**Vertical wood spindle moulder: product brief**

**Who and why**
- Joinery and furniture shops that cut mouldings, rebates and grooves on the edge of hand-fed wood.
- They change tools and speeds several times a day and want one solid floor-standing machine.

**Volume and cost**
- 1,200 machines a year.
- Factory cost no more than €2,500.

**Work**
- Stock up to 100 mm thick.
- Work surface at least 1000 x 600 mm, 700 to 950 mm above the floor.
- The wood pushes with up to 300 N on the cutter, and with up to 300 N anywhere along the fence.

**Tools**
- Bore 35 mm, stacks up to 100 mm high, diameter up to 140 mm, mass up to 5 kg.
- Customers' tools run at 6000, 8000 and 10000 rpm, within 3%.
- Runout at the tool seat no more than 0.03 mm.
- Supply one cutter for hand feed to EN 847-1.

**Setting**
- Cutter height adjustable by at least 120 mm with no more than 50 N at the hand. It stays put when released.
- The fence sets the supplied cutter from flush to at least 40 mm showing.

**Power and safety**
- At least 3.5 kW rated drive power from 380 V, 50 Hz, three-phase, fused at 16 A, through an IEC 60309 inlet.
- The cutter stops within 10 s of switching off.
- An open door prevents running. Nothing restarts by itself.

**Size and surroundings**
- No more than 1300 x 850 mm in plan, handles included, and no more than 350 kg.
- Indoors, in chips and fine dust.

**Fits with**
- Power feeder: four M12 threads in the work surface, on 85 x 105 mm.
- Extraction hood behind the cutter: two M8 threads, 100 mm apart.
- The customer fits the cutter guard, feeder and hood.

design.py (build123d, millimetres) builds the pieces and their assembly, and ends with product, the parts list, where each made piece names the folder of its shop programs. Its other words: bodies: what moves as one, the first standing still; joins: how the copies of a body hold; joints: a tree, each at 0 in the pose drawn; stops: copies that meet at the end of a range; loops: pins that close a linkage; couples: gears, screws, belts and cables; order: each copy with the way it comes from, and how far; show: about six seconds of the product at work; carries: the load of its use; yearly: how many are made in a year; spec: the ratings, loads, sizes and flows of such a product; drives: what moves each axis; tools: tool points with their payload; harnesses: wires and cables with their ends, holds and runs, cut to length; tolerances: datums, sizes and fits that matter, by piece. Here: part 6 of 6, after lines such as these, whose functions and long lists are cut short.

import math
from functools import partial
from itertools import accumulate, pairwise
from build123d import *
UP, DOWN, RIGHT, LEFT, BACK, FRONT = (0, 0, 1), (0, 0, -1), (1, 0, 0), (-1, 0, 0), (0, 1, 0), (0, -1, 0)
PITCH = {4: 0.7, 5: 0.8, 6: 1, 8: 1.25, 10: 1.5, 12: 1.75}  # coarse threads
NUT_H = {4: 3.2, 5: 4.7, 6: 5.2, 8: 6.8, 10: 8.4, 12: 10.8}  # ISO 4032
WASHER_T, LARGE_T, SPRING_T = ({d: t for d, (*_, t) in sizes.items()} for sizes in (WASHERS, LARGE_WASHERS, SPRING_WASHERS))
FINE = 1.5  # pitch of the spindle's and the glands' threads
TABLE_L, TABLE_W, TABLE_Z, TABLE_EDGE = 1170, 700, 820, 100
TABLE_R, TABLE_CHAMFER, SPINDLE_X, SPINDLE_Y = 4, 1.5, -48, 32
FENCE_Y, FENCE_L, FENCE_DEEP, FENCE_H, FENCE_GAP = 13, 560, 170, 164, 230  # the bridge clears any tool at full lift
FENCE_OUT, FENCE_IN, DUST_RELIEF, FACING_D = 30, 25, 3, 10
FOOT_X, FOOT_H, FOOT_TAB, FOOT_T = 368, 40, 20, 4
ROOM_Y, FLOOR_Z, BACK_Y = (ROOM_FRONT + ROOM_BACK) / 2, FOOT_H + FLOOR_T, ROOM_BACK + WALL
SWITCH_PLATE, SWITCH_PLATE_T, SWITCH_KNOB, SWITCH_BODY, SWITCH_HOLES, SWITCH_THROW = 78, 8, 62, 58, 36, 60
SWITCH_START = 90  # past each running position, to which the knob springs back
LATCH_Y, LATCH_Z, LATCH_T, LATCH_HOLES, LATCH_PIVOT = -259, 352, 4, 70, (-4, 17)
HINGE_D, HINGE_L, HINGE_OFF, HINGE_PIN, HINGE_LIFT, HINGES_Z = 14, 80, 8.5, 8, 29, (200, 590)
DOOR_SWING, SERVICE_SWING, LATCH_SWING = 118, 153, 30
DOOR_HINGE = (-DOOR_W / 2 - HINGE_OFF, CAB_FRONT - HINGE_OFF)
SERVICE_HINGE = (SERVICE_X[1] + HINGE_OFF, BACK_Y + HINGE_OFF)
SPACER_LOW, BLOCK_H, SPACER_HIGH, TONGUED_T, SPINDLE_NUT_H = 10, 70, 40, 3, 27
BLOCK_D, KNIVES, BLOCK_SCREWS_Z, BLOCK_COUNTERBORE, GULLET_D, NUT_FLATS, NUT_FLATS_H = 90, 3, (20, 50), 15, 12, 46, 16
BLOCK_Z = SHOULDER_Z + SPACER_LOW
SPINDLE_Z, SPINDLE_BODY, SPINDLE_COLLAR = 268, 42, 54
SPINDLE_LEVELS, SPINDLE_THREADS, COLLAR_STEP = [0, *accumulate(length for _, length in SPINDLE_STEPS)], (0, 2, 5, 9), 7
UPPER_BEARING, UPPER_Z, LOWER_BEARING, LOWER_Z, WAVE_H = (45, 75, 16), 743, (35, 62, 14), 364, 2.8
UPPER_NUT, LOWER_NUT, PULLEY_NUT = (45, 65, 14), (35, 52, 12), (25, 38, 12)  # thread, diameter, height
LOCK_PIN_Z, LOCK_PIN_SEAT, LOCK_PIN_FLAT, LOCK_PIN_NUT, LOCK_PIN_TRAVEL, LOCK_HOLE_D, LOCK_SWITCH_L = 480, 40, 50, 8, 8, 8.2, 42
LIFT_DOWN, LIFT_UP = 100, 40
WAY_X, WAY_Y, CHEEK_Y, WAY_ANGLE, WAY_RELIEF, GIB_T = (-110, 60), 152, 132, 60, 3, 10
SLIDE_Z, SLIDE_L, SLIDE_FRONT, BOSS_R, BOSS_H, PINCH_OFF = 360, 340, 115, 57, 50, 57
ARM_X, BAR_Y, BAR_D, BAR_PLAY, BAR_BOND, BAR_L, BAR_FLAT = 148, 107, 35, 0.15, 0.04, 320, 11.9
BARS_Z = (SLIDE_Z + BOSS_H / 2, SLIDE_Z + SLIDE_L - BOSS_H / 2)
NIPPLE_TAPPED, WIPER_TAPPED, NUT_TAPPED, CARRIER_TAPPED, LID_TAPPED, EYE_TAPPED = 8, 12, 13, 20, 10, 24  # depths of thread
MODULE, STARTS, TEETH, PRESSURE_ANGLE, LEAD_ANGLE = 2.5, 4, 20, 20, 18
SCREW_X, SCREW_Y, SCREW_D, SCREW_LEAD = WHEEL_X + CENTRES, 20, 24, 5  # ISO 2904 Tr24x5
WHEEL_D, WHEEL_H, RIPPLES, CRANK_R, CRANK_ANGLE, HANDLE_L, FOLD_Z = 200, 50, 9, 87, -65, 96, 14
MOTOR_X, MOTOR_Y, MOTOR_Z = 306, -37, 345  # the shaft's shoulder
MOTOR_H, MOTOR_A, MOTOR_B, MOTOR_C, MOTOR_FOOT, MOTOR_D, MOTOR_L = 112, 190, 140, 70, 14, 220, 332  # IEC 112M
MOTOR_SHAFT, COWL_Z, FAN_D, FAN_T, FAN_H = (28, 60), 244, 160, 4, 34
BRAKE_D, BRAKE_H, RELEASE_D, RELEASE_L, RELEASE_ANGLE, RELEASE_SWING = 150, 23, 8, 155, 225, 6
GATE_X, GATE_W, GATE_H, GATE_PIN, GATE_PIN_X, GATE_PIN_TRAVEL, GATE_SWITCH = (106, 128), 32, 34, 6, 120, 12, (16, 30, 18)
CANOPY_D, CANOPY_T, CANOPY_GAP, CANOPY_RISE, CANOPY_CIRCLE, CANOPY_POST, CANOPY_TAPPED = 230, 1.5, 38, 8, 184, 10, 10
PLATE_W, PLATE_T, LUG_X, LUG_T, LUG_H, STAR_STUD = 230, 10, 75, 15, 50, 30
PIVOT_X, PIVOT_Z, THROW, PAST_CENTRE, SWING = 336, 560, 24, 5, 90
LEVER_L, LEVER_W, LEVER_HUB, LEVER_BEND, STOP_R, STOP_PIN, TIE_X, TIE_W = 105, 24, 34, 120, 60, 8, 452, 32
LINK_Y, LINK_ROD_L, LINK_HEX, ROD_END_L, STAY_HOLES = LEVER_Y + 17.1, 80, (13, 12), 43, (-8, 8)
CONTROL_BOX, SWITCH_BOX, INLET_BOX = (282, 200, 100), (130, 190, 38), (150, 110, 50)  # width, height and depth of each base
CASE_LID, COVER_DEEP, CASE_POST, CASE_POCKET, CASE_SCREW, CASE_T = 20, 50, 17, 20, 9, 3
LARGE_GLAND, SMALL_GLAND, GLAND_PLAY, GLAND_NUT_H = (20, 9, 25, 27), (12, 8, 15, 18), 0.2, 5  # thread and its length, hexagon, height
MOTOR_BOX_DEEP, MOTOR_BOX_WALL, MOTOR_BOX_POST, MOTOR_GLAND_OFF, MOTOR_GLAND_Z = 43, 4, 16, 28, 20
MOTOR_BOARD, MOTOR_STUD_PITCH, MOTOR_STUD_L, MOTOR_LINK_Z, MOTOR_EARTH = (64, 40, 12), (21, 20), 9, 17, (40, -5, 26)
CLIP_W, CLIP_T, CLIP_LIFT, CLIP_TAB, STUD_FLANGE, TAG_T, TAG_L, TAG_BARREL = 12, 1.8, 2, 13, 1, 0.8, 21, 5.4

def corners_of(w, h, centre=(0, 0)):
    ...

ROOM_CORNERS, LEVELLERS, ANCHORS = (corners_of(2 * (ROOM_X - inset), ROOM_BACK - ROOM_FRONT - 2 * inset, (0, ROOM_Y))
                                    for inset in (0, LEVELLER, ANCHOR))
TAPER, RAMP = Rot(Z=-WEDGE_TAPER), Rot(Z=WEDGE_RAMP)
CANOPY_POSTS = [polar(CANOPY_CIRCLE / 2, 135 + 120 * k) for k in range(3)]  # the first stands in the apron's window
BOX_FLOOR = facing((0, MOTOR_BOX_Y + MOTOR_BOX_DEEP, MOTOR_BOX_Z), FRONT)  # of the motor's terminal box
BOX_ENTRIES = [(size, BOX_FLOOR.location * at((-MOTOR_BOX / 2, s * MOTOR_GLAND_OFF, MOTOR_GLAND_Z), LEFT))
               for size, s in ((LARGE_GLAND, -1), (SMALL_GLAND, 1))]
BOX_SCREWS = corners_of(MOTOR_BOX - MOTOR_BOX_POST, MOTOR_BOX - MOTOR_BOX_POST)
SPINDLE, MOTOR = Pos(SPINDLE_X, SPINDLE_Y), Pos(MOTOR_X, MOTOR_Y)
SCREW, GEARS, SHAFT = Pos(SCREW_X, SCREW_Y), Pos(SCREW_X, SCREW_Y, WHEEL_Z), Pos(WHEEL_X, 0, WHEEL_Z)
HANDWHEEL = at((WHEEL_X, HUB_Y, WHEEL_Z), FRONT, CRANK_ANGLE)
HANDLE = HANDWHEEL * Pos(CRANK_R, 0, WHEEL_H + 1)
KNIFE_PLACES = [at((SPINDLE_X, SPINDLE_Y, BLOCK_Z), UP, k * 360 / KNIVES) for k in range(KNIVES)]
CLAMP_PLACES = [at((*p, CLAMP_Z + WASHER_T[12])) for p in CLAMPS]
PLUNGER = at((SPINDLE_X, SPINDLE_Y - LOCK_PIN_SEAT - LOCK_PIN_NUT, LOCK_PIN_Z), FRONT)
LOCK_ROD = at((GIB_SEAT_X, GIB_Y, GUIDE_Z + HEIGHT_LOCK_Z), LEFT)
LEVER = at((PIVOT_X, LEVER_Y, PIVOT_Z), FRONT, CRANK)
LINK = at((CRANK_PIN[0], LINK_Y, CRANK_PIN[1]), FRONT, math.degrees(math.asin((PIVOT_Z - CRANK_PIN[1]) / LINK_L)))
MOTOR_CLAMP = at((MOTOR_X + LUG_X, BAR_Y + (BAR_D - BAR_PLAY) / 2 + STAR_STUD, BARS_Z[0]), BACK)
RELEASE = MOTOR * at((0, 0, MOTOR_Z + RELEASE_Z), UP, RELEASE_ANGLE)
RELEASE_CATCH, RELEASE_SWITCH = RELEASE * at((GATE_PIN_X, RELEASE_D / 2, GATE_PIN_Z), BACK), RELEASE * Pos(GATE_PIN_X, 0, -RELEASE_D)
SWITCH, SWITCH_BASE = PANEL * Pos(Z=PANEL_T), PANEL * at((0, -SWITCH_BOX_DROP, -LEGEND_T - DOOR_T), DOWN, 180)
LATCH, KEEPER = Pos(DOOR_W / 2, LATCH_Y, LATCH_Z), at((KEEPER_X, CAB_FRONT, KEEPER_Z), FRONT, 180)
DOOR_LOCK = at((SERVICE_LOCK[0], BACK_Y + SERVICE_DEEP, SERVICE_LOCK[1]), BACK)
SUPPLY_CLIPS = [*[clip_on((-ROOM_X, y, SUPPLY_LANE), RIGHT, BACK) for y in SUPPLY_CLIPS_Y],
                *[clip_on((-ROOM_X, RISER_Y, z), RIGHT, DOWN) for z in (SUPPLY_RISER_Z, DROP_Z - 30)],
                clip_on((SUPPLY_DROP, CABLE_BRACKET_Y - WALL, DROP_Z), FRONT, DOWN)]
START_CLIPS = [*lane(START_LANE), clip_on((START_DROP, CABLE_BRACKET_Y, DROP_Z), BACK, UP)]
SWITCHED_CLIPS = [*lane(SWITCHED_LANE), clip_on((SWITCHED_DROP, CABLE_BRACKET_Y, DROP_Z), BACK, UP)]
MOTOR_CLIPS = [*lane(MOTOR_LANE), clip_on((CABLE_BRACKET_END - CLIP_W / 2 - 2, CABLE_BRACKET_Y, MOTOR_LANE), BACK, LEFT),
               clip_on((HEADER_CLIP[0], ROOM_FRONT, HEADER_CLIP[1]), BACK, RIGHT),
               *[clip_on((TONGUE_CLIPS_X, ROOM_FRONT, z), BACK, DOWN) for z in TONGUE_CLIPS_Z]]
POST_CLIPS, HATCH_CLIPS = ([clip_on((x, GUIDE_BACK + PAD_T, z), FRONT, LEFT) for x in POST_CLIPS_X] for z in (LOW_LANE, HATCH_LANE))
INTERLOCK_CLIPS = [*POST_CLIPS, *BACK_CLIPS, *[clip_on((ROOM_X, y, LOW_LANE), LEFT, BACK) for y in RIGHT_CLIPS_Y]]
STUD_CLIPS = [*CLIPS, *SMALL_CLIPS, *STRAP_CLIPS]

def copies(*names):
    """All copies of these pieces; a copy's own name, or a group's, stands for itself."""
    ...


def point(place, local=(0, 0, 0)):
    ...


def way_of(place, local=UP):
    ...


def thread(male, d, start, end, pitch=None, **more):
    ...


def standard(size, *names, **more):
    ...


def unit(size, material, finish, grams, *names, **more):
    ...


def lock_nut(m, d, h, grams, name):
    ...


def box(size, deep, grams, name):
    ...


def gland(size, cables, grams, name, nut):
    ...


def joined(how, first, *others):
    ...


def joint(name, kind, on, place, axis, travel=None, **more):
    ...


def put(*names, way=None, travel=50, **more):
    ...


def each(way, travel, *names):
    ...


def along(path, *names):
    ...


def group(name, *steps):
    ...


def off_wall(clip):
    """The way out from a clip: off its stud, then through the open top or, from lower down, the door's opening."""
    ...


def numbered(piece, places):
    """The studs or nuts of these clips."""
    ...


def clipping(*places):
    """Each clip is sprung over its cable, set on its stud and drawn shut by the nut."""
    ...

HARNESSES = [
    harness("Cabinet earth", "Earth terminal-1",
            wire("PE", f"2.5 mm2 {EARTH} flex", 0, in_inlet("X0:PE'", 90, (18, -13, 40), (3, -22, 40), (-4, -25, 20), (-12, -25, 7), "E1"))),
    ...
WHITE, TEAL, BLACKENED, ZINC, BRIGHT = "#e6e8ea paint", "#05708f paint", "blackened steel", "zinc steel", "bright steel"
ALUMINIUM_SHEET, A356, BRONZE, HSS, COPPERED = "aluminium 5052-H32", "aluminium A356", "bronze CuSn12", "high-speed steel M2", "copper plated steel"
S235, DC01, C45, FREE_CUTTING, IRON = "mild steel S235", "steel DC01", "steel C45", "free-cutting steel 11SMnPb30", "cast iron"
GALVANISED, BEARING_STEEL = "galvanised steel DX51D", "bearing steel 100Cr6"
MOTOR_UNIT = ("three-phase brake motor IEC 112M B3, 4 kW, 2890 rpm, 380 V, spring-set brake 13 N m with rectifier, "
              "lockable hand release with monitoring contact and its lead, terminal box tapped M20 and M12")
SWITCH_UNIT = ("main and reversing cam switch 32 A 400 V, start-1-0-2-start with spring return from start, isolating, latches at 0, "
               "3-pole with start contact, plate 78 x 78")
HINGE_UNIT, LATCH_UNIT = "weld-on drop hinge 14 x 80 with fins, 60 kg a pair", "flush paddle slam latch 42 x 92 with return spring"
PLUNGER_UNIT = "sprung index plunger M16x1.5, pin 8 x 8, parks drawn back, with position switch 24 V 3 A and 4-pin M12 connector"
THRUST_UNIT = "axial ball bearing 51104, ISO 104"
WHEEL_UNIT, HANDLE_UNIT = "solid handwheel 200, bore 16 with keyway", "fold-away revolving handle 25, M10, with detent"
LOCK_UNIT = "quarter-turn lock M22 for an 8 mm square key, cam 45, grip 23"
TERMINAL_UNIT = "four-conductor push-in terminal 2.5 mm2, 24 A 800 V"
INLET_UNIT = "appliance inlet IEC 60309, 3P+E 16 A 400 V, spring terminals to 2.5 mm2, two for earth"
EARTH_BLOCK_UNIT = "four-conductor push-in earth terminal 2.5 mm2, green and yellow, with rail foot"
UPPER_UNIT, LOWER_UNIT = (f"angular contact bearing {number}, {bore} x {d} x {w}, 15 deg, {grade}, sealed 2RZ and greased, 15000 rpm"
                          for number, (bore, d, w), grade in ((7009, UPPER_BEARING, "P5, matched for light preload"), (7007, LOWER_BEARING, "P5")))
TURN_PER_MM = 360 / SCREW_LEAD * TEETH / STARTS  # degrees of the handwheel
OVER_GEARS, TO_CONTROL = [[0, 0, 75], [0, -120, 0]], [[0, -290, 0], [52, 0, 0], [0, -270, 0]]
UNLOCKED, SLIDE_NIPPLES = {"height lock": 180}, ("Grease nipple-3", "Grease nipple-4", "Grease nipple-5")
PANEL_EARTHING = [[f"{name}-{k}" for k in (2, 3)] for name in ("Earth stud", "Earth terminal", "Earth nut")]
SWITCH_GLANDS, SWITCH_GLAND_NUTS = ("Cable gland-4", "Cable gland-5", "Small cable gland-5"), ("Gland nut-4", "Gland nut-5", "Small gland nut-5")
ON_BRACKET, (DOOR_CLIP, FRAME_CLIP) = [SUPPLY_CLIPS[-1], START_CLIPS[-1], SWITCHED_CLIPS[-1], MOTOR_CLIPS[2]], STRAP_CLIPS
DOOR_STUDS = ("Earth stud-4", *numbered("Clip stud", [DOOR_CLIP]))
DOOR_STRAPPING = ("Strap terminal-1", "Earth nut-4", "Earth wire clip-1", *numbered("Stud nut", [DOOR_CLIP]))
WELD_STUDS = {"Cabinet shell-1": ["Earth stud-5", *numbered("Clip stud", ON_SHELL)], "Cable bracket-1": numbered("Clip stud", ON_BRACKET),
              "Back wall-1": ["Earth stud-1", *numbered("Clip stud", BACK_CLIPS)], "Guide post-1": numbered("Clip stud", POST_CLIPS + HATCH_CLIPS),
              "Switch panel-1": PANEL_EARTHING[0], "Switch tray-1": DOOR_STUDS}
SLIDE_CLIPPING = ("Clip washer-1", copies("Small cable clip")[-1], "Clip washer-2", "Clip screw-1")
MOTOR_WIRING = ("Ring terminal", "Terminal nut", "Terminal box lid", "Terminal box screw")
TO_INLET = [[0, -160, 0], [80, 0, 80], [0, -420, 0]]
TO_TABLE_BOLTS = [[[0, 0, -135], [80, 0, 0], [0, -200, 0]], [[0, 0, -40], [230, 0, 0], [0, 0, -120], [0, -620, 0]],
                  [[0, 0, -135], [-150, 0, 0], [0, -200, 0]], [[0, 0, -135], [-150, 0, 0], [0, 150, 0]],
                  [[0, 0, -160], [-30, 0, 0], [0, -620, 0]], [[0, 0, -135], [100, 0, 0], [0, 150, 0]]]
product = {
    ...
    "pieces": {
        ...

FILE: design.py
        **standard("ISO4762 M10x40", "Pinch screw"),
        **standard("ISO4762 M12x40", "Guide bolt"),
        **standard("ISO4017 M8x25", "Housing bolt"),
        **standard("ISO4017 M8x30", "Carrier bolt"),
        **standard("ISO4017 M10x40", "Motor bolt"),
        **standard("ISO4017 M12x30", "Table bolt"),
        **standard("ISO4017 M12x60", "Levelling screw"),
        **standard("ISO7045 M4x8", "Tongue screw"),
        **standard("ISO7045 M4x10", "Latch screw"),
        **standard("ISO7045 M4x16", "Switch screw", "Panel screw", "Rail screw"),
        **standard("ISO7045 M4x35", "Control lid screw", "Inlet lid screw", "Cover screw"),
        **standard("ISO7045 M4x40", "Interlock screw"),
        **standard("ISO7045 M5x12", "Clip screw", "Terminal box screw"),

        **standard("ISO7045 M5x16", "Keeper screw", "Control box screw"),
        **standard("ISO7045 M5x20", "Inlet screw"),
        **standard("ISO4026 M8x20", "Knob stud"),
        **standard("ISO4026 M8x50", "Gib screw"),
        **standard("ISO4026 M10x25", "Knife screw"),
        **standard("ISO10511 M4", "Panel nut", "Rail nut"),
        **standard("ISO7040 M5", "Stud nut", "Keeper nut", "Control box nut", "Inlet nut"),
        **standard("ISO7040 M6", "Earth nut"),
        **standard("ISO7040 M10", "Motor nut"),
        **standard("ISO7040 M12", "Worm wheel nut"),
        **standard("ISO4032 M8", "Gib nut", "Housing nut"),
        **standard("ISO4035 M10", "Link nut"),
        **standard("ISO4035 M12", "Levelling lock nut"),
        **standard("ISO4035 M16x1.5", "Plunger nut"),
        **standard("ISO7089 M5", "Keeper washer", "Control box washer", "Clip washer"),
        **standard("ISO7089 M10", "Motor washer"),
        **standard("ISO7089 M12", "Table washer", "Clamp washer"),
        **unit("large washer M8, ISO 7093, 8.4 x 24 x 2", ZINC, ZINC, 6.2, "Housing plain washer"),
        **unit("large washer M12, ISO 7093, 13 x 37 x 3", ZINC, ZINC, 22, "Worm wheel washer"),
        **standard("ISO2338 6x24", "Carrier dowel"),
        **unit("locating pin DIN 6321 B, head 8 g6 x 10, shank 6 n6 x 9, hardened", "tool steel", "ground steel", 5.5, "Guide dowel"),
        **unit("locating pin DIN 6321 C, relieved head 8 g6 x 10, shank 6 n6 x 9, hardened", "tool steel", "ground steel", 4.3, "Guide diamond pin"),
        **standard("DIN6799 8", "Link clip"),
        **standard("BEARING 6203", "Shaft bearing inner", "Shaft bearing outer"),  # shielded (2Z) and greased for life
        # The two 7009 stand back to back, clamped by lock nut and top cap, and locate the spindle both ways.
        # The 7007 floats; the wave washer only keeps its balls loaded.
        **unit(UPPER_UNIT, BEARING_STEEL, "ground steel", 80, "Upper bearing inner"),
        **unit(UPPER_UNIT, BEARING_STEEL, "ground steel", 165, "Upper bearing outer"),
        **unit(LOWER_UNIT, BEARING_STEEL, "ground steel", 50, "Lower bearing inner"),
        **unit(LOWER_UNIT, BEARING_STEEL, "ground steel", 105, "Lower bearing outer"),
        **unit(THRUST_UNIT, BEARING_STEEL, "ground steel", 24.2, "Thrust bearing seat"),
        **unit(THRUST_UNIT, BEARING_STEEL, "ground steel", 14.8, "Thrust bearing ring"),
        **unit("flanged sintered bush 16 x 22 x 16, flange 28 x 3", "sintered bronze", "bronze", 24, "Worm bush"),
        **unit("flanged sintered bush 20 x 26 x 25, flange 32 x 3", "sintered bronze", "bronze", 41, "Screw bush"),
        **lock_nut(*UPPER_NUT, 170, "Upper lock nut"),
        **lock_nut(*LOWER_NUT, 98, "Lower lock nut"),
        **lock_nut(*PULLEY_NUT, 55, "Pulley lock nut"),
        **unit("wave spring washer for a 62 bearing, 61.6 x 52.3 x 0.9, 240 N", "spring steel", BLACKENED, 5.9, "Wave washer", flexible=True),
        **unit("spring lock washer M8, DIN 127 B, 8.1 x 14.8 x 2", ZINC, ZINC, 1.8, "Carrier washer", "Housing washer"),
        **unit("spring lock washer M10, DIN 127 B, 10.2 x 18.1 x 2.2", ZINC, ZINC, 2.9, "End lock washer"),
        **unit("parallel key DIN6885 A 5 x 5 x 20, steel C45", C45, BRIGHT, 3.7, "Handwheel key"),
        **unit("parallel key DIN6885 A 6 x 6 x 25, steel C45", C45, BRIGHT, 6.7, "Worm wheel key"),
        **unit("parallel key DIN6885 A 8 x 7 x 50, steel C45", C45, BRIGHT, 21.2, "Pulley key"),
        **unit("spring pin ISO 8752 4 x 10", "spring steel", BLACKENED, 0.6, "Knife pin"),
        **unit("spring pin ISO 8752 6 x 36", "spring steel", BLACKENED, 4.9, "Bar pin"),
        **unit("spring pin ISO 8752 8 x 20", "spring steel", BLACKENED, 4.7, "Stop pin"),
        **unit("spring pin ISO 8752 8 x 24", "spring steel", BLACKENED, 5.6, "Table pin"),
        **unit("slotted spring pin ISO 8752 4 x 20, heavy duty, 11.24 kN", "spring steel", BLACKENED, 1.2, "Knob pin"),
        **unit("slotted spring pin ISO 8752 5 x 24, heavy duty, 17.54 kN", "spring steel", BLACKENED, 2.3, "Worm pin"),
        **unit(LOCK_UNIT, "zinc", "chrome", 36, "Lock barrel", threads=[thread(True, 22, 0, -18, FINE)]),
        **unit(LOCK_UNIT, ZINC, ZINC, 56, "Lock cam"),
        **unit("panel nut M22 x 1.5, 27 across flats", ZINC, ZINC, 10, "Lock nut", threads=[thread(False, 22, 0, 5, FINE)]),
        **unit("hexagon weld nut M4, DIN 929", S235, WHITE, 1.5, "Latch nut", threads=[thread(False, 4, 0, 3.5)]),
        **unit("hexagon coupling nut M12 x 36, DIN 6334", S235, WHITE, 58, "Foot nut", threads=[thread(False, 12, 0, FOOT_H - FOOT_T)]),
        **unit("snap-in hole plug 30, flat head 35, for 2 mm sheet", "PA6", "black plastic", 2.7, "Floor plug"),
        **unit("rubber grommet, bore 12, for hole 20 in 3 mm sheet", "rubber", "black rubber", 3, "Rod grommet"),
        **unit("earthing weld stud M6 x 12, contact flange 14, capped while the sheet is coated", S235, COPPERED, 3.3, "Earth stud",
               threads=[thread(True, 6, STUD_FLANGE, 12)]),
        **unit("large-flange weld stud M5 x 10, flange 13", S235, COPPERED, 2.2, "Clip stud", threads=[thread(True, 5, STUD_FLANGE, 10)]),
        **unit("shoulder screw 10 x 10, M8, ISO 7379, 12.9", "alloy steel 12.9", BLACKENED, 20, "Pivot screw", threads=[thread(True, 8, -2.8, -13)]),
        **unit("cone grease nipple DIN 71412 A M6", ZINC, ZINC, 2.8, "Grease nipple", threads=[thread(True, 6, -5.5, 0)]),
        **unit("rod end ISO 12240-4 K 10, female M10", ZINC, ZINC, 72, "Rod end",
               threads=[thread(False, 10, (ROD_END_L, 0, 0), (ROD_END_L - 20, 0, 0))]),
        **unit("rod end ISO 12240-4 K 10, female M10 left-hand", ZINC, ZINC, 72, "Left hand rod end",
               threads=[thread(False, 10, (ROD_END_L, 0, 0), (ROD_END_L - 20, 0, 0), left=True)]),
        **unit("thin nut M10 left-hand, DIN 439", ZINC, ZINC, 6, "Left hand link nut", threads=[thread(False, 10, 0, 5, left=True)]),
        **unit("turnbuckle stud M10 x 80, right- and left-hand, hexagon 13", ZINC, ZINC, 50, "Link rod",
               threads=[thread(True, 10, s * LINK_HEX[1] / 2, s * LINK_ROD_L / 2, left=s > 0) for s in (-1, 1)]),
        **unit("star knob 40, M8x30 stud, DIN 6336", "steel stud in PA6-GF30",
               "black plastic", 32, "Motor clamp screw", threads=[thread(True, 8, 0, -STAR_STUD)]),
        **unit("star knob 63, steel bush 12 H7, DIN 6336", "PA6-GF30", "black plastic", 95, "Lock knob"),
        **unit("ball knob with brass insert DIN 319 E32, M8, black", "bakelite", "black plastic", 28.6, "Ball knob", threads=[thread(False, 8, 0, 12)]),
        **unit(WHEEL_UNIT, "bakelite", "black plastic", 720, "Handwheel",
               threads=[thread(False, 10, (CRANK_R, 0, WHEEL_H + 1), (CRANK_R, 0, WHEEL_H - 15))]),
        **unit(WHEEL_UNIT, FREE_CUTTING, ZINC, 88, "Handwheel bush"),
        **unit(HANDLE_UNIT, FREE_CUTTING, BLACKENED, 28, "Handle fork", threads=[thread(True, 10, 0, -15)]),
        **unit(HANDLE_UNIT, FREE_CUTTING, ZINC, 58, "Handle pin"),
        **unit(HANDLE_UNIT, "bakelite", "black plastic", 38, "Handle grip"),
        **unit(PLUNGER_UNIT, ZINC, ZINC, 40, "Plunger body", threads=[thread(True, 16, 0, -26, FINE)]),
        **unit(PLUNGER_UNIT, "steel pin, blackened, with a pa6 knob", "black", 35, "Plunger pin"),
        **unit(HINGE_UNIT, S235, WHITE, 58, "Hinge pin half"),
        **unit(HINGE_UNIT, S235, WHITE, 35, "Hinge cap half"),
        **unit(LATCH_UNIT, "zinc", "chrome", 105, "Latch case"),
        **unit(LATCH_UNIT, "zinc", "chrome", 38, "Latch paddle"),
        **unit("door edge lip seal 4 x 9, EPDM, self-adhesive, closes with 15 N a metre", "rubber EPDM", "light grey rubber", 70, "Door seal"),
        **unit(MOTOR_UNIT, "aluminium", "grey paint", 19325, "Motor housing",
               threads=[*[thread(False, d, *[tuple(point(place, (0, 0, z))) for z in (0, -MOTOR_BOX_WALL)], FINE) for (d, *_), place in BOX_ENTRIES],
                        *[thread(False, 5, *[tuple(point(BOX_FLOOR.location, (*p, MOTOR_BOX_DEEP - z))) for z in (0, LID_TAPPED)])
                          for p in BOX_SCREWS]]),
        **unit(MOTOR_UNIT, "bakelite", "black plastic", 75, "Motor terminal board"),
        **unit(MOTOR_UNIT, "brass C360", "brass", 11, "Motor terminal", threads=[thread(True, 5, 0, MOTOR_STUD_L)]),
        **unit(MOTOR_UNIT, "brass C360", "brass", 2.2, "Motor earth stud", threads=[thread(True, 5, 0, MOTOR_STUD_L)]),
        **unit("terminal box lid 116 x 116 with gasket, for an IEC 112 frame", "aluminium", "grey paint", 285, "Terminal box lid"),
        **unit(MOTOR_UNIT, "mild steel", "black paint", 1000, "Motor cowl",
               threads=[thread(False, 5, (*p, MOTOR_L), (*p, MOTOR_L - CANOPY_TAPPED)) for p in CANOPY_POSTS]),
        **unit("protective canopy 230 with three spacers, for an IEC 112 fan cowl", "mild steel", "black paint", 540, "Motor canopy"),
        **unit(MOTOR_UNIT, C45, "steel", 9000, "Motor shaft", threads=[thread(False, 10, -MOTOR_SHAFT[1], 22 - MOTOR_SHAFT[1])]),
        **unit(MOTOR_UNIT, "mild steel", ZINC, 2300, "Motor brake"),
        **unit(MOTOR_UNIT, "mild steel", BLACKENED, 170, "Brake release"),
        **unit(MOTOR_UNIT, "steel pin, blackened, with a pa6 knob", "black", 9, "Release catch"),
        **unit(MOTOR_UNIT, "PA6-GF30", "black plastic", 18, "Release switch"),
        **unit("V-belt XPZ 1180", "rubber", "black rubber", 75, "Belt", flexible=True),
        **unit(SWITCH_UNIT, "ABS", "#f2b705 plastic", 30, "Switch plate"),
        **unit(SWITCH_UNIT, "PA6", "#d8281e plastic", 28, "Switch knob"),
        **unit(SWITCH_UNIT, "ABS", "#f2b705 plastic", 0.1, "Switch catch"),
        **unit(SWITCH_UNIT, "PA6", "black plastic", 200, "Switch body",
               threads=[thread(False, 4, (*p, 0), (*p, -12)) for p in corners_of(SWITCH_HOLES, SWITCH_HOLES)]),
        **unit(SWITCH_UNIT, ZINC, ZINC, 21, "Switch terminals"),
        **box(SWITCH_BOX, COVER_DEEP, 165, "Switch box"),
        **unit("enclosure 130 x 190 x 88, IP65, deep lid", "PC V0", "light grey plastic", 230, "Switch cover"),
        **unit("tongue interlock switch 31 x 96, 2 NC, 400 V 3 A, with gland and 3 m lead", "PA6-GF30", "red plastic", 110, "Door interlock"),
        **unit("straight actuator tongue 16 x 3", "stainless steel 304", "steel", 22, "Interlock tongue"),
        **box(CONTROL_BOX, CASE_LID, 560, "Control box"),
        **unit("enclosure 282 x 200 x 120, IP65, lid", "PC V0", "clear", 240, "Control lid"),
        **unit("top-hat rail 35 x 7.5 x 266, EN 60715", ZINC, ZINC, 88, "DIN rail"),
        **unit(TERMINAL_UNIT, "PA6-GF30 V0", "light grey plastic", 5, "Terminal"),
        **unit(TERMINAL_UNIT, "brass C260", "tin", 4, "Terminal bar"),
        **unit(EARTH_BLOCK_UNIT, "PA6-GF30 V0", "green plastic", 5, "Earth block"),
        **unit(EARTH_BLOCK_UNIT, "brass C260", "tin", 14, "Earth block bar"),
        **unit("rail end clamp 5 mm", "PA6", "grey plastic", 5, "End clamp"),
        **unit("motor circuit breaker 3-pole 6.3 to 10 A 400 V", "PA6-GF30 V0", "light grey plastic", 290, "Motor breaker"),
        **unit("contactor 3-pole 12 A 400 V with 1 NO, coil 24 V AC, 70 VA to pull in, 8 VA to hold", "PA6-GF30 V0",
               "light grey plastic", 330, "Contactor"),
        **unit("miniature circuit breaker 2-pole 0.5 A 400 V, curve D, 18 wide", "PA6-GF30 V0", "light grey plastic", 120, "Control breaker"),
        **unit("safety transformer 380 V to 24 V, 63 VA, 150 VA at inrush, short-circuit proof",
               "PA6-GF30 V0", "light grey plastic", 1300, "Control transformer"),
        **gland(LARGE_GLAND, "6 to 13", (10, 1.8), "Cable gland", "Gland nut"),
        **gland(SMALL_GLAND, "3 to 6.5", (3.5, 0.8), "Small cable gland", "Small gland nut"),
        **box(INLET_BOX, CASE_LID, 175, "Inlet box"),
        **unit("enclosure 150 x 110 x 70, IP65, lid", "PC V0", "light grey plastic", 105, "Inlet box lid"),
        **unit(INLET_UNIT, "PA6", "red plastic", 70, "Mains inlet"),
        **unit(INLET_UNIT, "brass C360", "brass", 40, "Mains inlet pins"),
        **unit("hexagon nut M5 with captive conical washer", "brass C360", "brass", 1.8, "Terminal nut",
               threads=[thread(False, 5, WASHER_T[5], WASHER_T[5] + NUT_H[5])]),
        **unit("insulated ring terminal DIN 46237 5-2.5", "copper", "tin", 1.2, "Ring terminal"),
        **unit("insulated ring terminal DIN 46237 6-2.5", "copper", "tin", 1.3, "Earth terminal"),
        **unit("ring terminal DIN 46234 6-6", "copper", "tin", 1.8, "Strap terminal"),
        **unit("self-adhesive cable tie mount 19 x 19", "PA6", "white plastic", 0.7, "Tie mount"),
        **unit("screw-fixed cable tie mount 10 x 21, M5", "PA6", "white plastic", 0.4, "Tie saddle"),
        **unit("screw-down cable clip 4.2, M5", "PA6", "black plastic", 0.8, "Earth wire clip"),
        **unit("screw-down cable clip 10, M5", "PA6", "black plastic", 1.3, "Cable clip"),
        **unit("screw-down cable clip 5.7, M5", "PA6", "black plastic", 1, "Small cable clip"),
    },
    "bodies": {
        "frame": copies("Cabinet shell"),
        "lift": copies("Slide", "Way wiper", "Wiper plate", "Wiper screw", "Lift nut", "Lift nut screw", "Pinch screw", "Spindle housing",
                       "Upper bearing outer", "Lower bearing outer", "Wave washer", "Top cap", "Top cap screw", "Bottom cap",
                       "Bottom cap screw", "Plunger body", "Plunger nut", "Motor bar", "Bar pin", "Tie bar", "Tie screw",
                       "Link pin-2", "Link clip-2", "Chip apron", "Chip dam", "Apron screw", *SLIDE_CLIPPING,
                       *SLIDE_NIPPLES, "Belt"),  # the belt runs, and goes slack when the motor slides in
        "spindle": copies("Spindle", "Upper bearing inner", "Lower bearing inner", "Upper lock nut", "Lower lock nut", "Pulley key-1",
                          "Spindle pulley", "Pulley lock nut", "Short spacer", "Cutter block", "Knife", "Knife wedge", "Knife pin",
                          "Knife screw", "Long spacer", "Tongued washer", "Spindle nut", "Flinger"),
        "spindle lock": copies("Plunger pin"),
        "motor mount": copies("Motor plate", "Motor lug", "Clamp lug", "Motor housing", "Motor cowl", "Motor brake", "Motor bolt",
                              "Motor washer", "Motor nut", "Stop pin", "Pivot screw", "Motor canopy", "Canopy screw", "Release switch",
                              "Motor terminal board", "Motor terminal", "Motor earth stud", "Cable gland-6", "Small cable gland-6", *MOTOR_WIRING),
        "rotor": copies("Motor shaft", "Pulley key-2", "Motor pulley", "End washer-2", "End lock washer-2", "End screw-2"),
        "brake release": copies("Brake release"),
        "release catch": copies("Release catch"),
        "motor clamp": copies("Motor clamp screw"),
        "tension lever": copies("Tension lever", "Knob stud", "Ball knob", "Link pin-1", "Link clip-1"),
        "tension link": copies("Link rod", "Rod end", "Link nut", "Left hand rod end", "Left hand link nut"),
        "handwheel": copies("Handwheel shaft", "Worm", "Worm pin", "Shaft bearing inner", "Handwheel spacer", "Handwheel key",
                            "Handwheel bush", "Handwheel", "Handle fork", "Shaft washer", "Shaft screw"),
        "handle fold": copies("Handle pin"),
        "handle": copies("Handle grip"),
        "lift screw": copies("Lift screw", "Thrust bearing ring", "Worm wheel key", "Worm wheel", "Worm wheel washer", "Worm wheel nut",
                             "End washer-1", "End lock washer-1", "End screw-1"),
        "height lock": copies("Lock rod", "Lock knob", "Knob pin"),
        "fence": copies("Fence"),
        "left clamp": copies("Fence clamp screw-1", "Clamp washer-1"),
        "right clamp": copies("Fence clamp screw-2", "Clamp washer-2"),
        "door": copies("Door", "Door seal", "Wheel ring", "Switch tray", "Legend plate", "Switch panel", "Switch body", "Switch terminals",
                       "Switch plate", "Switch screw", "Switch box", "Switch cover", "Cover screw", "Panel screw", "Panel nut",
                       *SWITCH_GLANDS, *SWITCH_GLAND_NUTS, "Latch case", "Latch screw", "Latch nut", "Hinge cap half-1", "Hinge cap half-2",
                       "Long tongue bracket", "Interlock tongue-1", "Tongue screw-1", "Tongue screw-2", *DOOR_STUDS, *DOOR_STRAPPING,
                       *[copy for pair in PANEL_EARTHING for copy in pair], "Tie mount"),
        "latch": copies("Latch paddle"),
        "switch": copies("Switch knob", "Switch catch"),
        "service door": copies("Service door", "Lock barrel", "Lock nut", "Hinge cap half-3", "Hinge cap half-4", "Short tongue bracket",
                               "Interlock tongue-2", "Tongue screw-3", "Tongue screw-4"),
        "door lock": copies("Lock cam"),
    },
    "joins": [
        *joined("weld", "Cabinet shell", "Back wall", "Foot", "Floor plate", "Side rail", "Cross rail-1",
                "Hinge pin half-1", "Hinge pin half-2", "Interlock bracket-1", "Cable bracket"),
        *[[stud, sheet, "weld"] for sheet, studs in WELD_STUDS.items() for stud in studs],
        *joined("weld", "Back wall", "Floor plate", "Foot-3", "Foot-4", "Guide post", "Back rail",
                "Hinge pin half-3", "Hinge pin half-4", "Interlock bracket-2"),
        *[[foot, nut, "weld"] for foot, nut in zip(copies("Foot"), copies("Foot nut"))],
        *joined("weld", "Guide post", "Guide pad", "Floor plate", "Back rail"),
        *joined("weld", "Side rail", "Cross rail", "Back rail"),
        *joined("weld", "Door", "Switch tray", "Hinge cap half-1", "Hinge cap half-2", "Long tongue bracket", "Latch nut"),
        *joined("weld", "Service door", "Hinge cap half-3", "Hinge cap half-4", "Short tongue bracket"),
        *joined("weld", "Motor plate", "Motor lug", "Clamp lug"),
        *joined("weld", "Chip apron", "Chip dam"),
        *joined("weld", "Floor plate", "Spacer peg"),
        *joined("glue", "Door", "Door seal", "Wheel ring"),
        *joined("glue", "Switch tray", "Legend plate"),
        *joined("glue", "Switch body", "Tie mount"),
        *joined("rests", "Table", "Table ring"),
        *joined("rests", "Floor plate", "Chip tray", "High spare spacer"),
        *joined("rests", "High spare spacer", "Low spare spacer"),
        *joined("press", "Guide", "Carrier dowel", "Guide dowel", "Guide diamond pin"),
        *joined("press", "Table", "Table pin"),
        *joined("press", "Gear carrier", "Worm bush-1", "Worm bush-2", "Screw bush"),
        *joined("press", "Handwheel shaft", "Worm pin", "Shaft bearing inner"),
        *joined("press", "Lock rod", "Knob pin"),
        *joined("press", "Spindle", "Upper bearing inner", "Lower bearing inner", "Flinger"),
        *joined("glue", "Slide", "Motor bar"),  # a slip fit with retaining compound, which leaves the iron unstressed
        *joined("press", "Slide", "Bar pin"),
        *joined("press", "Motor plate", "Stop pin"),
        *joined("press", "Tension lever", "Link pin-1"),
        *joined("press", "Tie bar", "Link pin-2"),
        *[[f"Knife pin-{k + 1}", f"Knife wedge-{k // 2 + 1}", "press"] for k in range(2 * KNIVES)],
        *joined("clamp", "Spindle housing", "Slide"),
        *joined("snap", "Floor plate", "Floor plug"),
        *joined("snap", "Cabinet shell", "Rod grommet"),
        *joined("snap", "DIN rail", "Earth block", "Terminal", "Motor breaker", "Contactor", "Control breaker", "Control transformer", "End clamp"),
    ],
    "joints": [
        joint("handwheel", "hinge", "frame", HANDWHEEL, FRONT, [-LIFT_DOWN * TURN_PER_MM, LIFT_UP * TURN_PER_MM], after=UNLOCKED),
        joint("handle fold", "hinge", "handwheel", HANDLE * Pos(Z=FOLD_Z), way_of(HANDLE, FRONT), [0, 90],
              holds_by=copies("Handle fork", "Handle pin")),
        joint("handle", "hinge", "handle fold", HANDLE, FRONT),
        joint("lift screw", "hinge", "frame", GEARS, DOWN),
        joint("lift", "slide", "frame", Pos(sum(WAY_X) / 2, WAY_Y, SLIDE_Z + SLIDE_L / 2), UP, [-LIFT_DOWN, LIFT_UP], after=UNLOCKED),
        joint("height lock", "screw", "frame", LOCK_ROD, LEFT, [0, 3600], pitch=PITCH[12], comes_out=True),
        joint("spindle", "hinge", "lift", SPINDLE * Pos(Z=UPPER_Z), UP),
        # The pin goes home at every half turn of the spindle, where the cross hole faces it
        joint("spindle lock", "slide", "lift", PLUNGER, BACK, [0, LOCK_PIN_TRAVEL], holds_by=copies("Plunger body", "Plunger pin")),
        # The range is the lever's stroke; the link is shortened by up to 14 as the belt stretches
        joint("motor mount", "slide", "lift", Pos(MOTOR_X, BAR_Y, BARS_Z[0]), RIGHT, [-20, 0.5]),
        joint("rotor", "hinge", "motor mount", MOTOR * Pos(Z=MOTOR_Z), UP),
        joint("brake release", "hinge", "motor mount", RELEASE, way_of(RELEASE, FRONT), [0, RELEASE_SWING],
              holds_by=copies("Release catch", "Brake release")),
        joint("release catch", "slide", "motor mount", RELEASE_CATCH, way_of(RELEASE_CATCH, DOWN), [0, GATE_PIN_TRAVEL],
              after={"brake release": RELEASE_SWING}, holds_by=copies("Motor cowl", "Release catch")),
        joint("motor clamp", "screw", "motor mount", MOTOR_CLAMP, BACK, [0, 3960], pitch=PITCH[8], comes_out=True),
        joint("tension lever", "hinge", "motor mount", LEVER, BACK, [0, SWING],
              after={"motor clamp": 180}, holds_by=["Motor clamp screw-1", "Motor bar-1"]),  # and by the belt, past centre
        joint("tension link", "hinge", "tension lever", LINK, BACK),
        joint("left clamp", "screw", "frame", CLAMP_PLACES[0], UP, [0, 5040], pitch=PITCH[12], comes_out=True),
        joint("right clamp", "screw", "frame", CLAMP_PLACES[1], UP, [0, 5040], pitch=PITCH[12], comes_out=True),
        joint("fence", "slide", "frame", Pos(SPINDLE_X, FENCE_Y, TABLE_Z), BACK, [-FENCE_OUT, FENCE_IN],
              after={"left clamp": 180, "right clamp": 180}, holds_by=["Clamp washer-1", "Fence-1"]),  # by both clamps
        joint("door", "hinge", "frame", Pos(*DOOR_HINGE, HINGES_Z[0]), DOWN, [0, DOOR_SWING], after={"handle fold": 90, "latch": LATCH_SWING}),
        joint("latch", "hinge", "door", LATCH * Pos(LATCH_PIVOT[0], 0, LATCH_PIVOT[1]),
              FRONT, [0, LATCH_SWING], holds_by=copies("Latch case", "Latch paddle")),
        joint("switch", "hinge", "door", SWITCH, BACK, [-SWITCH_START, SWITCH_START], holds_by=copies("Switch body", "Switch knob")),
        joint("service door", "hinge", "frame", Pos(*SERVICE_HINGE, HINGES_Z[0]), DOWN, [0, SERVICE_SWING], after={"door lock": 90}),
        joint("door lock", "hinge", "service door", DOOR_LOCK, BACK, [0, 90], holds_by=copies("Lock barrel", "Lock cam")),
    ],
    "stops": [
        {"joint": "lift", "at": LIFT_UP, "between": ["Lift nut-1", "Lift screw-1"]},
        {"joint": "lift", "at": -LIFT_DOWN, "between": ["Lift nut-1", "End washer-1"]},
        {"joint": "fence", "at": -FENCE_OUT, "between": ["Fence-1", "Fence clamp screw-1"]},
        {"joint": "fence", "at": FENCE_IN, "between": ["Fence-1", "Fence clamp screw-1"]},
        {"joint": "tension lever", "at": 0, "between": ["Tension lever-1", "Stop pin-1"]},
        {"joint": "tension lever", "at": SWING, "between": ["Tension lever-1", "Stop pin-2"]},
    ],
    "loops": [{"between": ["tension link", "lift"], "at": [TIE_X, LINK_Y, PIVOT_Z], "axis": BACK}],
    "couples": [
        {"follows": "lift screw", "drive": "handwheel", "ratio": STARTS / TEETH, "between": ["Worm wheel-1", "Worm-1"]},
        {"follows": "lift", "drive": "lift screw", "ratio": SCREW_LEAD / 360, "between": ["Lift nut-1", "Lift screw-1"]},
        {"follows": "rotor", "drive": "spindle", "between": ["Motor pulley-1", "Spindle pulley-1"], "belt": "Belt-1"},
    ],
    # On the middle belt step; the others give 6.2 N m at 6000 rpm and 3.7 N m at 10000 rpm
    "drives": [{"joint": "spindle", "by": ["Motor housing-1", "Motor shaft-1"], "rated": 4.6, "peak": 10.5, "speed": 47300, "brake": True}],
    "tools": [{"on": "Spindle-1", "at": [SPINDLE_X, SPINDLE_Y, BLOCK_Z + BLOCK_H / 2], "payload_kg": 5},
              {"on": "Table-1", "at": [SPINDLE_X, -150, TABLE_Z], "payload_kg": 50}],
    # Guide and pads are reamed apart, each in the set-up that faces it; the diamond pin takes up the difference of their pitches.
    # The holes of carrier dowels and bar pins get their last reaming through both pieces on the bench; here each has them to size
    "tolerances": {"together": [["Guide", "Gear carrier"], ["Slide", "Motor bar"]]},
    "carries": [{"on": ["Table-1"], "newtons": 1000}],
    "harnesses": HARNESSES,
    "order": [
        put("Cabinet shell"),
        *each(UP, 780, "Back wall", "Foot", "Foot nut", "Floor plate", "Spacer peg", "Guide post", "Guide pad",
              "Interlock bracket", "Cable bracket", "Earth stud-1", "Earth stud-5", "Side rail", "Cross rail", "Back rail"),
        put("Hinge pin half-1", "Hinge pin half-2", way=FRONT),
        put("Hinge pin half-3", "Hinge pin half-4", way=BACK),
        *[put(*numbered("Clip stud", [place]), path=off_wall(place)) for place in STUD_CLIPS if place != DOOR_CLIP],
        *[put(f"{name}-{k + 1}", path=[[0, 0, 90], [-x / 3, (ROOM_Y - y) / 2, 0], [0, 0, 700]])
          for name in ("Levelling lock nut", "Levelling screw", "Floor plug") for k, (x, y) in enumerate(LEVELLERS)],
        group("spindle", put("Spindle"), *[put(f"Upper bearing inner-{k}", f"Upper bearing outer-{k}", way=DOWN, travel=500) for k in (1, 2)],
              put("Upper lock nut", way=DOWN, travel=490)),
        group("cartridge", put("Spindle housing"), put("@spindle", way=UP, travel=510),
              *each(UP, 230, "Top cap", "Top cap screw", "Flinger"), put("Wave washer", way=DOWN, travel=130),
              put("Lower bearing inner", "Lower bearing outer", way=DOWN, travel=130),
              *each(DOWN, 130, "Lower lock nut", "Bottom cap", "Bottom cap screw")),
        group("gear carrier", put("Gear carrier"), put("Worm bush-1", way=FRONT),
              put("Worm bush-2", way=BACK, travel=20), put("Screw bush", way=DOWN)),

        group("motor mount", put("Motor plate"), *each(BACK, 30, "Motor lug", "Clamp lug", "Stop pin"),
              put("Motor housing", "Motor cowl", "Motor shaft", "Motor brake", "Brake release", "Release catch", "Release switch",
                  "Motor terminal board", "Motor terminal", "Motor earth stud", way=FRONT),
              put("Cable gland-6", "Small cable gland-6", way=LEFT, travel=80),
              put("Motor bolt", way=BACK), *each(FRONT, 16.5, "Motor washer", "Motor nut"), put("Pulley key-2", way=RIGHT, travel=15),
              *each(DOWN, 70, "Motor pulley", "End washer-2", "End lock washer-2", "End screw-2"),
              *each(BACK, 30, "Tension lever", "Pivot screw", "Link pin-1", "Knob stud", "Ball knob")),
        group("link", put("Link rod"), *each(way_of(LINK, LEFT), 30, "Link nut-1", "Rod end-1"),
              *each(way_of(LINK, RIGHT), 30, "Left hand link nut", "Left hand rod end")),
        group("lift unit", put("Guide"), put("Guide dowel", "Guide diamond pin", way=BACK),
              *each(UP, 440, "Slide", "Gib", "Way wiper", "Wiper plate", "Wiper screw"),
              *each(LEFT, 50, "Gib screw", "Gib nut"), put("Grease nipple-1", way=RIGHT),
              put(*SLIDE_NIPPLES, way=FRONT),
              put("Carrier dowel", way=FRONT), put("@gear carrier", way=FRONT, travel=200),
              *along([[0, -32, 0], [0, 0, -50], [0, -200, 0]], "Carrier washer", "Carrier bolt"),
              put("Lift screw", way=DOWN, travel=280), put("Thrust bearing seat", "Thrust bearing ring", path=OVER_GEARS),
              put("Worm wheel key", path=[[6, 0, 0], *OVER_GEARS]),
              *along(OVER_GEARS, "Worm wheel", "Worm wheel washer", "Worm wheel nut"),
              put("Lift nut", way=DOWN, travel=170, lead=SCREW_LEAD, at=point(SCREW)),
              *each(DOWN, 130, "Lift nut screw", "End washer-1", "End lock washer-1", "End screw-1"),
              put("@cartridge", way=UP, travel=490), put("Pinch screw", way=LEFT),
              put("Plunger nut", way=FRONT), put("Plunger body", "Plunger pin", way=FRONT, travel=30, lead=FINE, at=point(PLUNGER)),
              put("Pulley key-1", way=FRONT, travel=15), *each(DOWN, 90, "Spindle pulley", "Pulley lock nut"),
              put("Motor bar", way=RIGHT, travel=70), put("Bar pin", way=BACK),
              put("@motor mount", way=RIGHT, travel=290), *each(FRONT, 40, "Tie bar", "Tie screw"),
              *each(BACK, 40, "Link pin-2", "@link", "Motor clamp screw"), put("Link clip", way=LEFT, travel=15),
              put("Belt", way=DOWN, travel=120)),  # with the lever thrown slack
        put("@lift unit", path=[[0, -11, 0], [-135, 0, 0], [0, 9, 0], [0, 0, 560]]),
        put("Guide bolt-1", "Guide bolt-2", way=FRONT, travel=450),
        put("Guide bolt-3", "Guide bolt-4", path=[[0, -60, 0], [0, 0, 270]]),
        put("Rod grommet", way=LEFT), put("Lock rod", way=LEFT, travel=390), put("Lock knob", way=LEFT), put("Knob pin", way=BACK),
        put("Worm", path=[[-5.5, 0, 0], [0, 0, 260]]),
        group("handwheel shaft", put("Handwheel shaft"), put("Shaft bearing inner", "Shaft bearing outer", way=FRONT, travel=60)),
        put("@handwheel shaft", way=FRONT, travel=320),
        *along([[0, 18, 0], [0, 0, 70], [0, -200, 0], [0, 0, 370]], "Shaft washer-2", "Shaft screw-2"),
        *each(UP, 260, "Worm pin", "Gear lid", "Gear lid screw", "Grease nipple-2"),
        group("apron", put("Chip apron"), put("Chip dam", way=UP)),
        put("@apron", turn={"at": [520, 0, 735], "axis": BACK, "angle": 18}, path=[[-47, 0, 0], [0, 0, 290]]),  # its arm under the side rail
        put(*copies("Apron screw")[:4], way=UP, travel=290), put(*copies("Apron screw")[4:], path=[[0, 0, 20], [-60, 0, 0], [0, 0, 270]]),
        put("Motor canopy", path=[[0, 0, 32], [-10, 0, 0], [0, 0, 260]]), put("Canopy screw", way=UP, travel=290),
        *each(FRONT, 60, "Shaft housing", "Housing bolt", "Handwheel spacer"),
        *along([[0, 60, 0], [0, 0, 300]], "Housing plain washer", "Housing washer", "Housing nut"),
        put("Handwheel key", way=UP, travel=15),
        group("inlet box", put("Inlet box"), put("Cable gland-1", way=UP, travel=15), put("Gland nut-1", path=[[0, 0, -10], [0, -60, 0]])),
        put("Mains inlet", "Mains inlet pins", way=BACK, travel=70), put("Inlet screw", way=BACK),
        *along(TO_INLET, "@inlet box", "Inlet nut", "Earth terminal-1", "Earth nut-1", "Inlet box lid", "Inlet lid screw"), *clipping(*SUPPLY_CLIPS),
        group("control box", put("Control box"), put("Cable gland-2", "Cable gland-3", "Small cable gland-1", way=UP, travel=15),
              put("Gland nut-2", "Gland nut-3", "Small gland nut-1", path=[[0, 0, -10], [0, -60, 0]]),
              put(*[f"Small cable gland-{k}" for k in (2, 3, 4)], way=DOWN, travel=15),
              put(*[f"Small gland nut-{k}" for k in (2, 3, 4)], path=[[0, 0, 10], [0, -60, 0]])),
        group("switchgear", put("DIN rail"),
              *[put(f"{name}-{k + 1}", f"{name} bar-{k + 1}", way=FRONT) for name in ("Earth block", "Terminal") for k in range(len(copies(name)))],
              *each(FRONT, 100, "Motor breaker", "Contactor", "Control breaker", "Control transformer", "End clamp-2", "End clamp-3")),
        put("@control box", path=TO_CONTROL), *each(BACK, 30, "Control box screw", "Rail screw"),
        *along(TO_CONTROL, "Control box washer", "Tie saddle", "Control box nut", "@switchgear", "Rail nut", "End clamp-1", "End clamp-4"),
        *clipping(*START_CLIPS, *SWITCHED_CLIPS),
        *each(FRONT, 120, *MOTOR_WIRING), *clipping(*MOTOR_CLIPS), *along([[-60, 0, 0], [0, -450, 0]], *SLIDE_CLIPPING),
        *along(off_wall(FRAME_CLIP), "Strap terminal-2", "Earth nut-5"), *clipping(FRAME_CLIP),
        *each(FRONT, 60, "Keeper", "Keeper washer", "Keeper screw"), put("Keeper nut", path=[[0, 12, 0], [-60, 0, 0], [0, -100, 0]]),
        put("Nut plate-1", path=[[0, 0, 40], [-45, 0, 0], [0, -120, 0]]),
        *along([[-45, 0, 0], [0, -120, 0]], "Door interlock-1", "Interlock screw-1", "Interlock screw-2"), *clipping(*INTERLOCK_CLIPS),
        group("table", put("Table"), put("Table pin", way=DOWN, travel=80)),
        put("@table", way=UP, travel=270),
        *[put(f"{name}-{k + 1}", path=path) for k, path in enumerate(TO_TABLE_BOLTS) for name in ("Table washer", "Table bolt")],
        group("service door", put("Service door"), put("Short tongue bracket", way=FRONT), put("Hinge cap half-3", "Hinge cap half-4", way=RIGHT),
              put("Interlock tongue-2", way=UP), put("Tongue screw-3", "Tongue screw-4", way=UP),
              put("Lock barrel", way=BACK), put("Lock nut", way=FRONT)),
        put("@service door", path=[[0, 0, 30], [0, 150, 0]]), put("Lock cam", path=[[0, -40, 0], [40, 0, 0], [0, 0, -200], [0, -520, 0]]),
        *along([[0, -25, 0], [0, 0, -80], [0, -520, 0]], "Nut plate-2", "Door interlock-2"),
        *along([[45, 0, 0], [0, 0, -80], [0, -560, 0]], "Interlock screw-3", "Interlock screw-4"),
        *clipping(*HATCH_CLIPS), *along(TO_CONTROL, "Control lid", "Control lid screw"),
        *along([[0, 0, 65], [0, -380, 0]], "Chip tray", "High spare spacer", "Low spare spacer"),
        group("switch", put("Switch panel"), put(*PANEL_EARTHING[0], way=BACK), put("Switch body", "Switch terminals", way=BACK),
              *each(FRONT, 50, "Switch plate", "Switch screw"), put("Switch knob", "Switch catch", way=FRONT)),
        group("switch box", put("Switch box"), put(*SWITCH_GLANDS, way=DOWN), put(*SWITCH_GLAND_NUTS, path=[[0, 0, 10], [0, 60, 0]])),
        group("door", put("Door"), *each(BACK, 60, "Switch tray", "Long tongue bracket", *DOOR_STUDS, "Latch nut"),
              put("Hinge cap half-1", "Hinge cap half-2", way=LEFT),
              *each(FRONT, 100, "Wheel ring", "Legend plate", "@switch", "Panel screw"),
              *each(BACK, 100, "@switch box", "Panel nut", "Tie mount", *PANEL_EARTHING[1], *PANEL_EARTHING[2], *DOOR_STRAPPING,
                    "Switch cover", "Cover screw", "Door seal"),
              put("Interlock tongue-1", way=UP), put("Tongue screw-1", "Tongue screw-2", way=UP)),
        put("@door", turn={"at": [*DOOR_HINGE, 0], "axis": DOWN, "angle": 2}, path=[[0, 0, 30], [0, -16, 0], [0, 0, -30], [0, -220, 0]]),
        put("Latch case", "Latch paddle", turn={"at": point(LATCH, (0, 0, 46)), "axis": FRONT, "angle": 35}, path=[[4, 0, -29], [50, 0, 0]]),
        put("Latch screw", way=RIGHT),
        put("Handwheel", "Handwheel bush", way=FRONT),
        *each(FRONT, 30, "Shaft washer-1", "Shaft screw-1"), put("Handle fork", "Handle pin", "Handle grip", way=FRONT),
        *[group(f"knife {k + 1}", put(f"Knife wedge-{k + 1}"), put(f"Knife pin-{2 * k + 1}", f"Knife pin-{2 * k + 2}", way=way_of(place, FRONT)),
                put(f"Knife-{k + 1}", way=way_of(place, FRONT)))
          for k, place in enumerate(KNIFE_PLACES)],
        group("cutter", put("Cutter block"), *[step for k, place in enumerate(KNIFE_PLACES) for step in (
            put(f"@knife {k + 1}", way=UP, travel=80),
            put(f"Knife screw-{2 * k + 1}", f"Knife screw-{2 * k + 2}", way=way_of(place * RAMP, BACK)))]),
        *each(UP, 180, "Table ring", "Short spacer", "@cutter", "Long spacer", "Tongued washer", "Spindle nut", "Fence", "Clamp washer"),
        *each(UP, 200, "Fence clamp screw-1", "Fence clamp screw-2"),
    ],
    "show": [
        {"move": {"height lock": 180, "left clamp": 180, "right clamp": 180}, "seconds": 0.5},
        {"move": {"handwheel": -55 * TURN_PER_MM, "fence": -FENCE_OUT}, "seconds": 1.3},
        {"move": {"handwheel": 20 * TURN_PER_MM, "fence": -20}, "seconds": 1.6},
        {"move": {"height lock": 0, "left clamp": 0, "right clamp": 0}, "seconds": 0.5},
        {"move": {"switch": SWITCH_START}, "seconds": 0.4},
        {"move": {"switch": SWITCH_THROW}, "seconds": 0.2},
        {"move": {"spindle": 2880}, "seconds": 2.2, "steady": True},
        {"move": {"switch": 0}, "seconds": 0.4},
    ],
    "spec": {
        "size": [TABLE_L, None, None],
        "grams": 280000,
        "volts": 380,
        "watts": 4000,
        "work": [{"drive": "handwheel", "by": "hand", "out": "lift", "travel": LIFT_DOWN + LIFT_UP, "newtons": 975}],
        "loads": [{"joint": "spindle", "newton_metres": 6.2}, {"on": "Cutter block-1", "newtons": 300, "way": BACK},
                  {"on": "Fence-1", "newtons": 300, "way": BACK}],
        "mates": [["Motor plate-1", "IEC 112M base"], ["Spindle pulley-1", "keyed hub 28"],
                  ["Motor pulley-1", "keyed hub 28", [MOTOR_X, MOTOR_Y, MOTOR_Z], UP],
                  ["Spindle-1", "keyed shaft 28", [SPINDLE_X, SPINDLE_Y, SPINDLE_Z + SPINDLE_LEVELS[1]], DOWN],
                  ["Spindle-1", "shaft seat 7009"], ["Spindle-1", "shaft seat 7007"],
                  ["Spindle housing-1", "housing seat 7009"], ["Spindle housing-1", "housing seat 7007"],
                  ["Handwheel shaft-1", "keyed shaft 16"], ["Shaft housing-1", "housing seat 6203"], ["Spindle-1", "M30x1.5"], ["Table-1", "M12"]],
    },
}
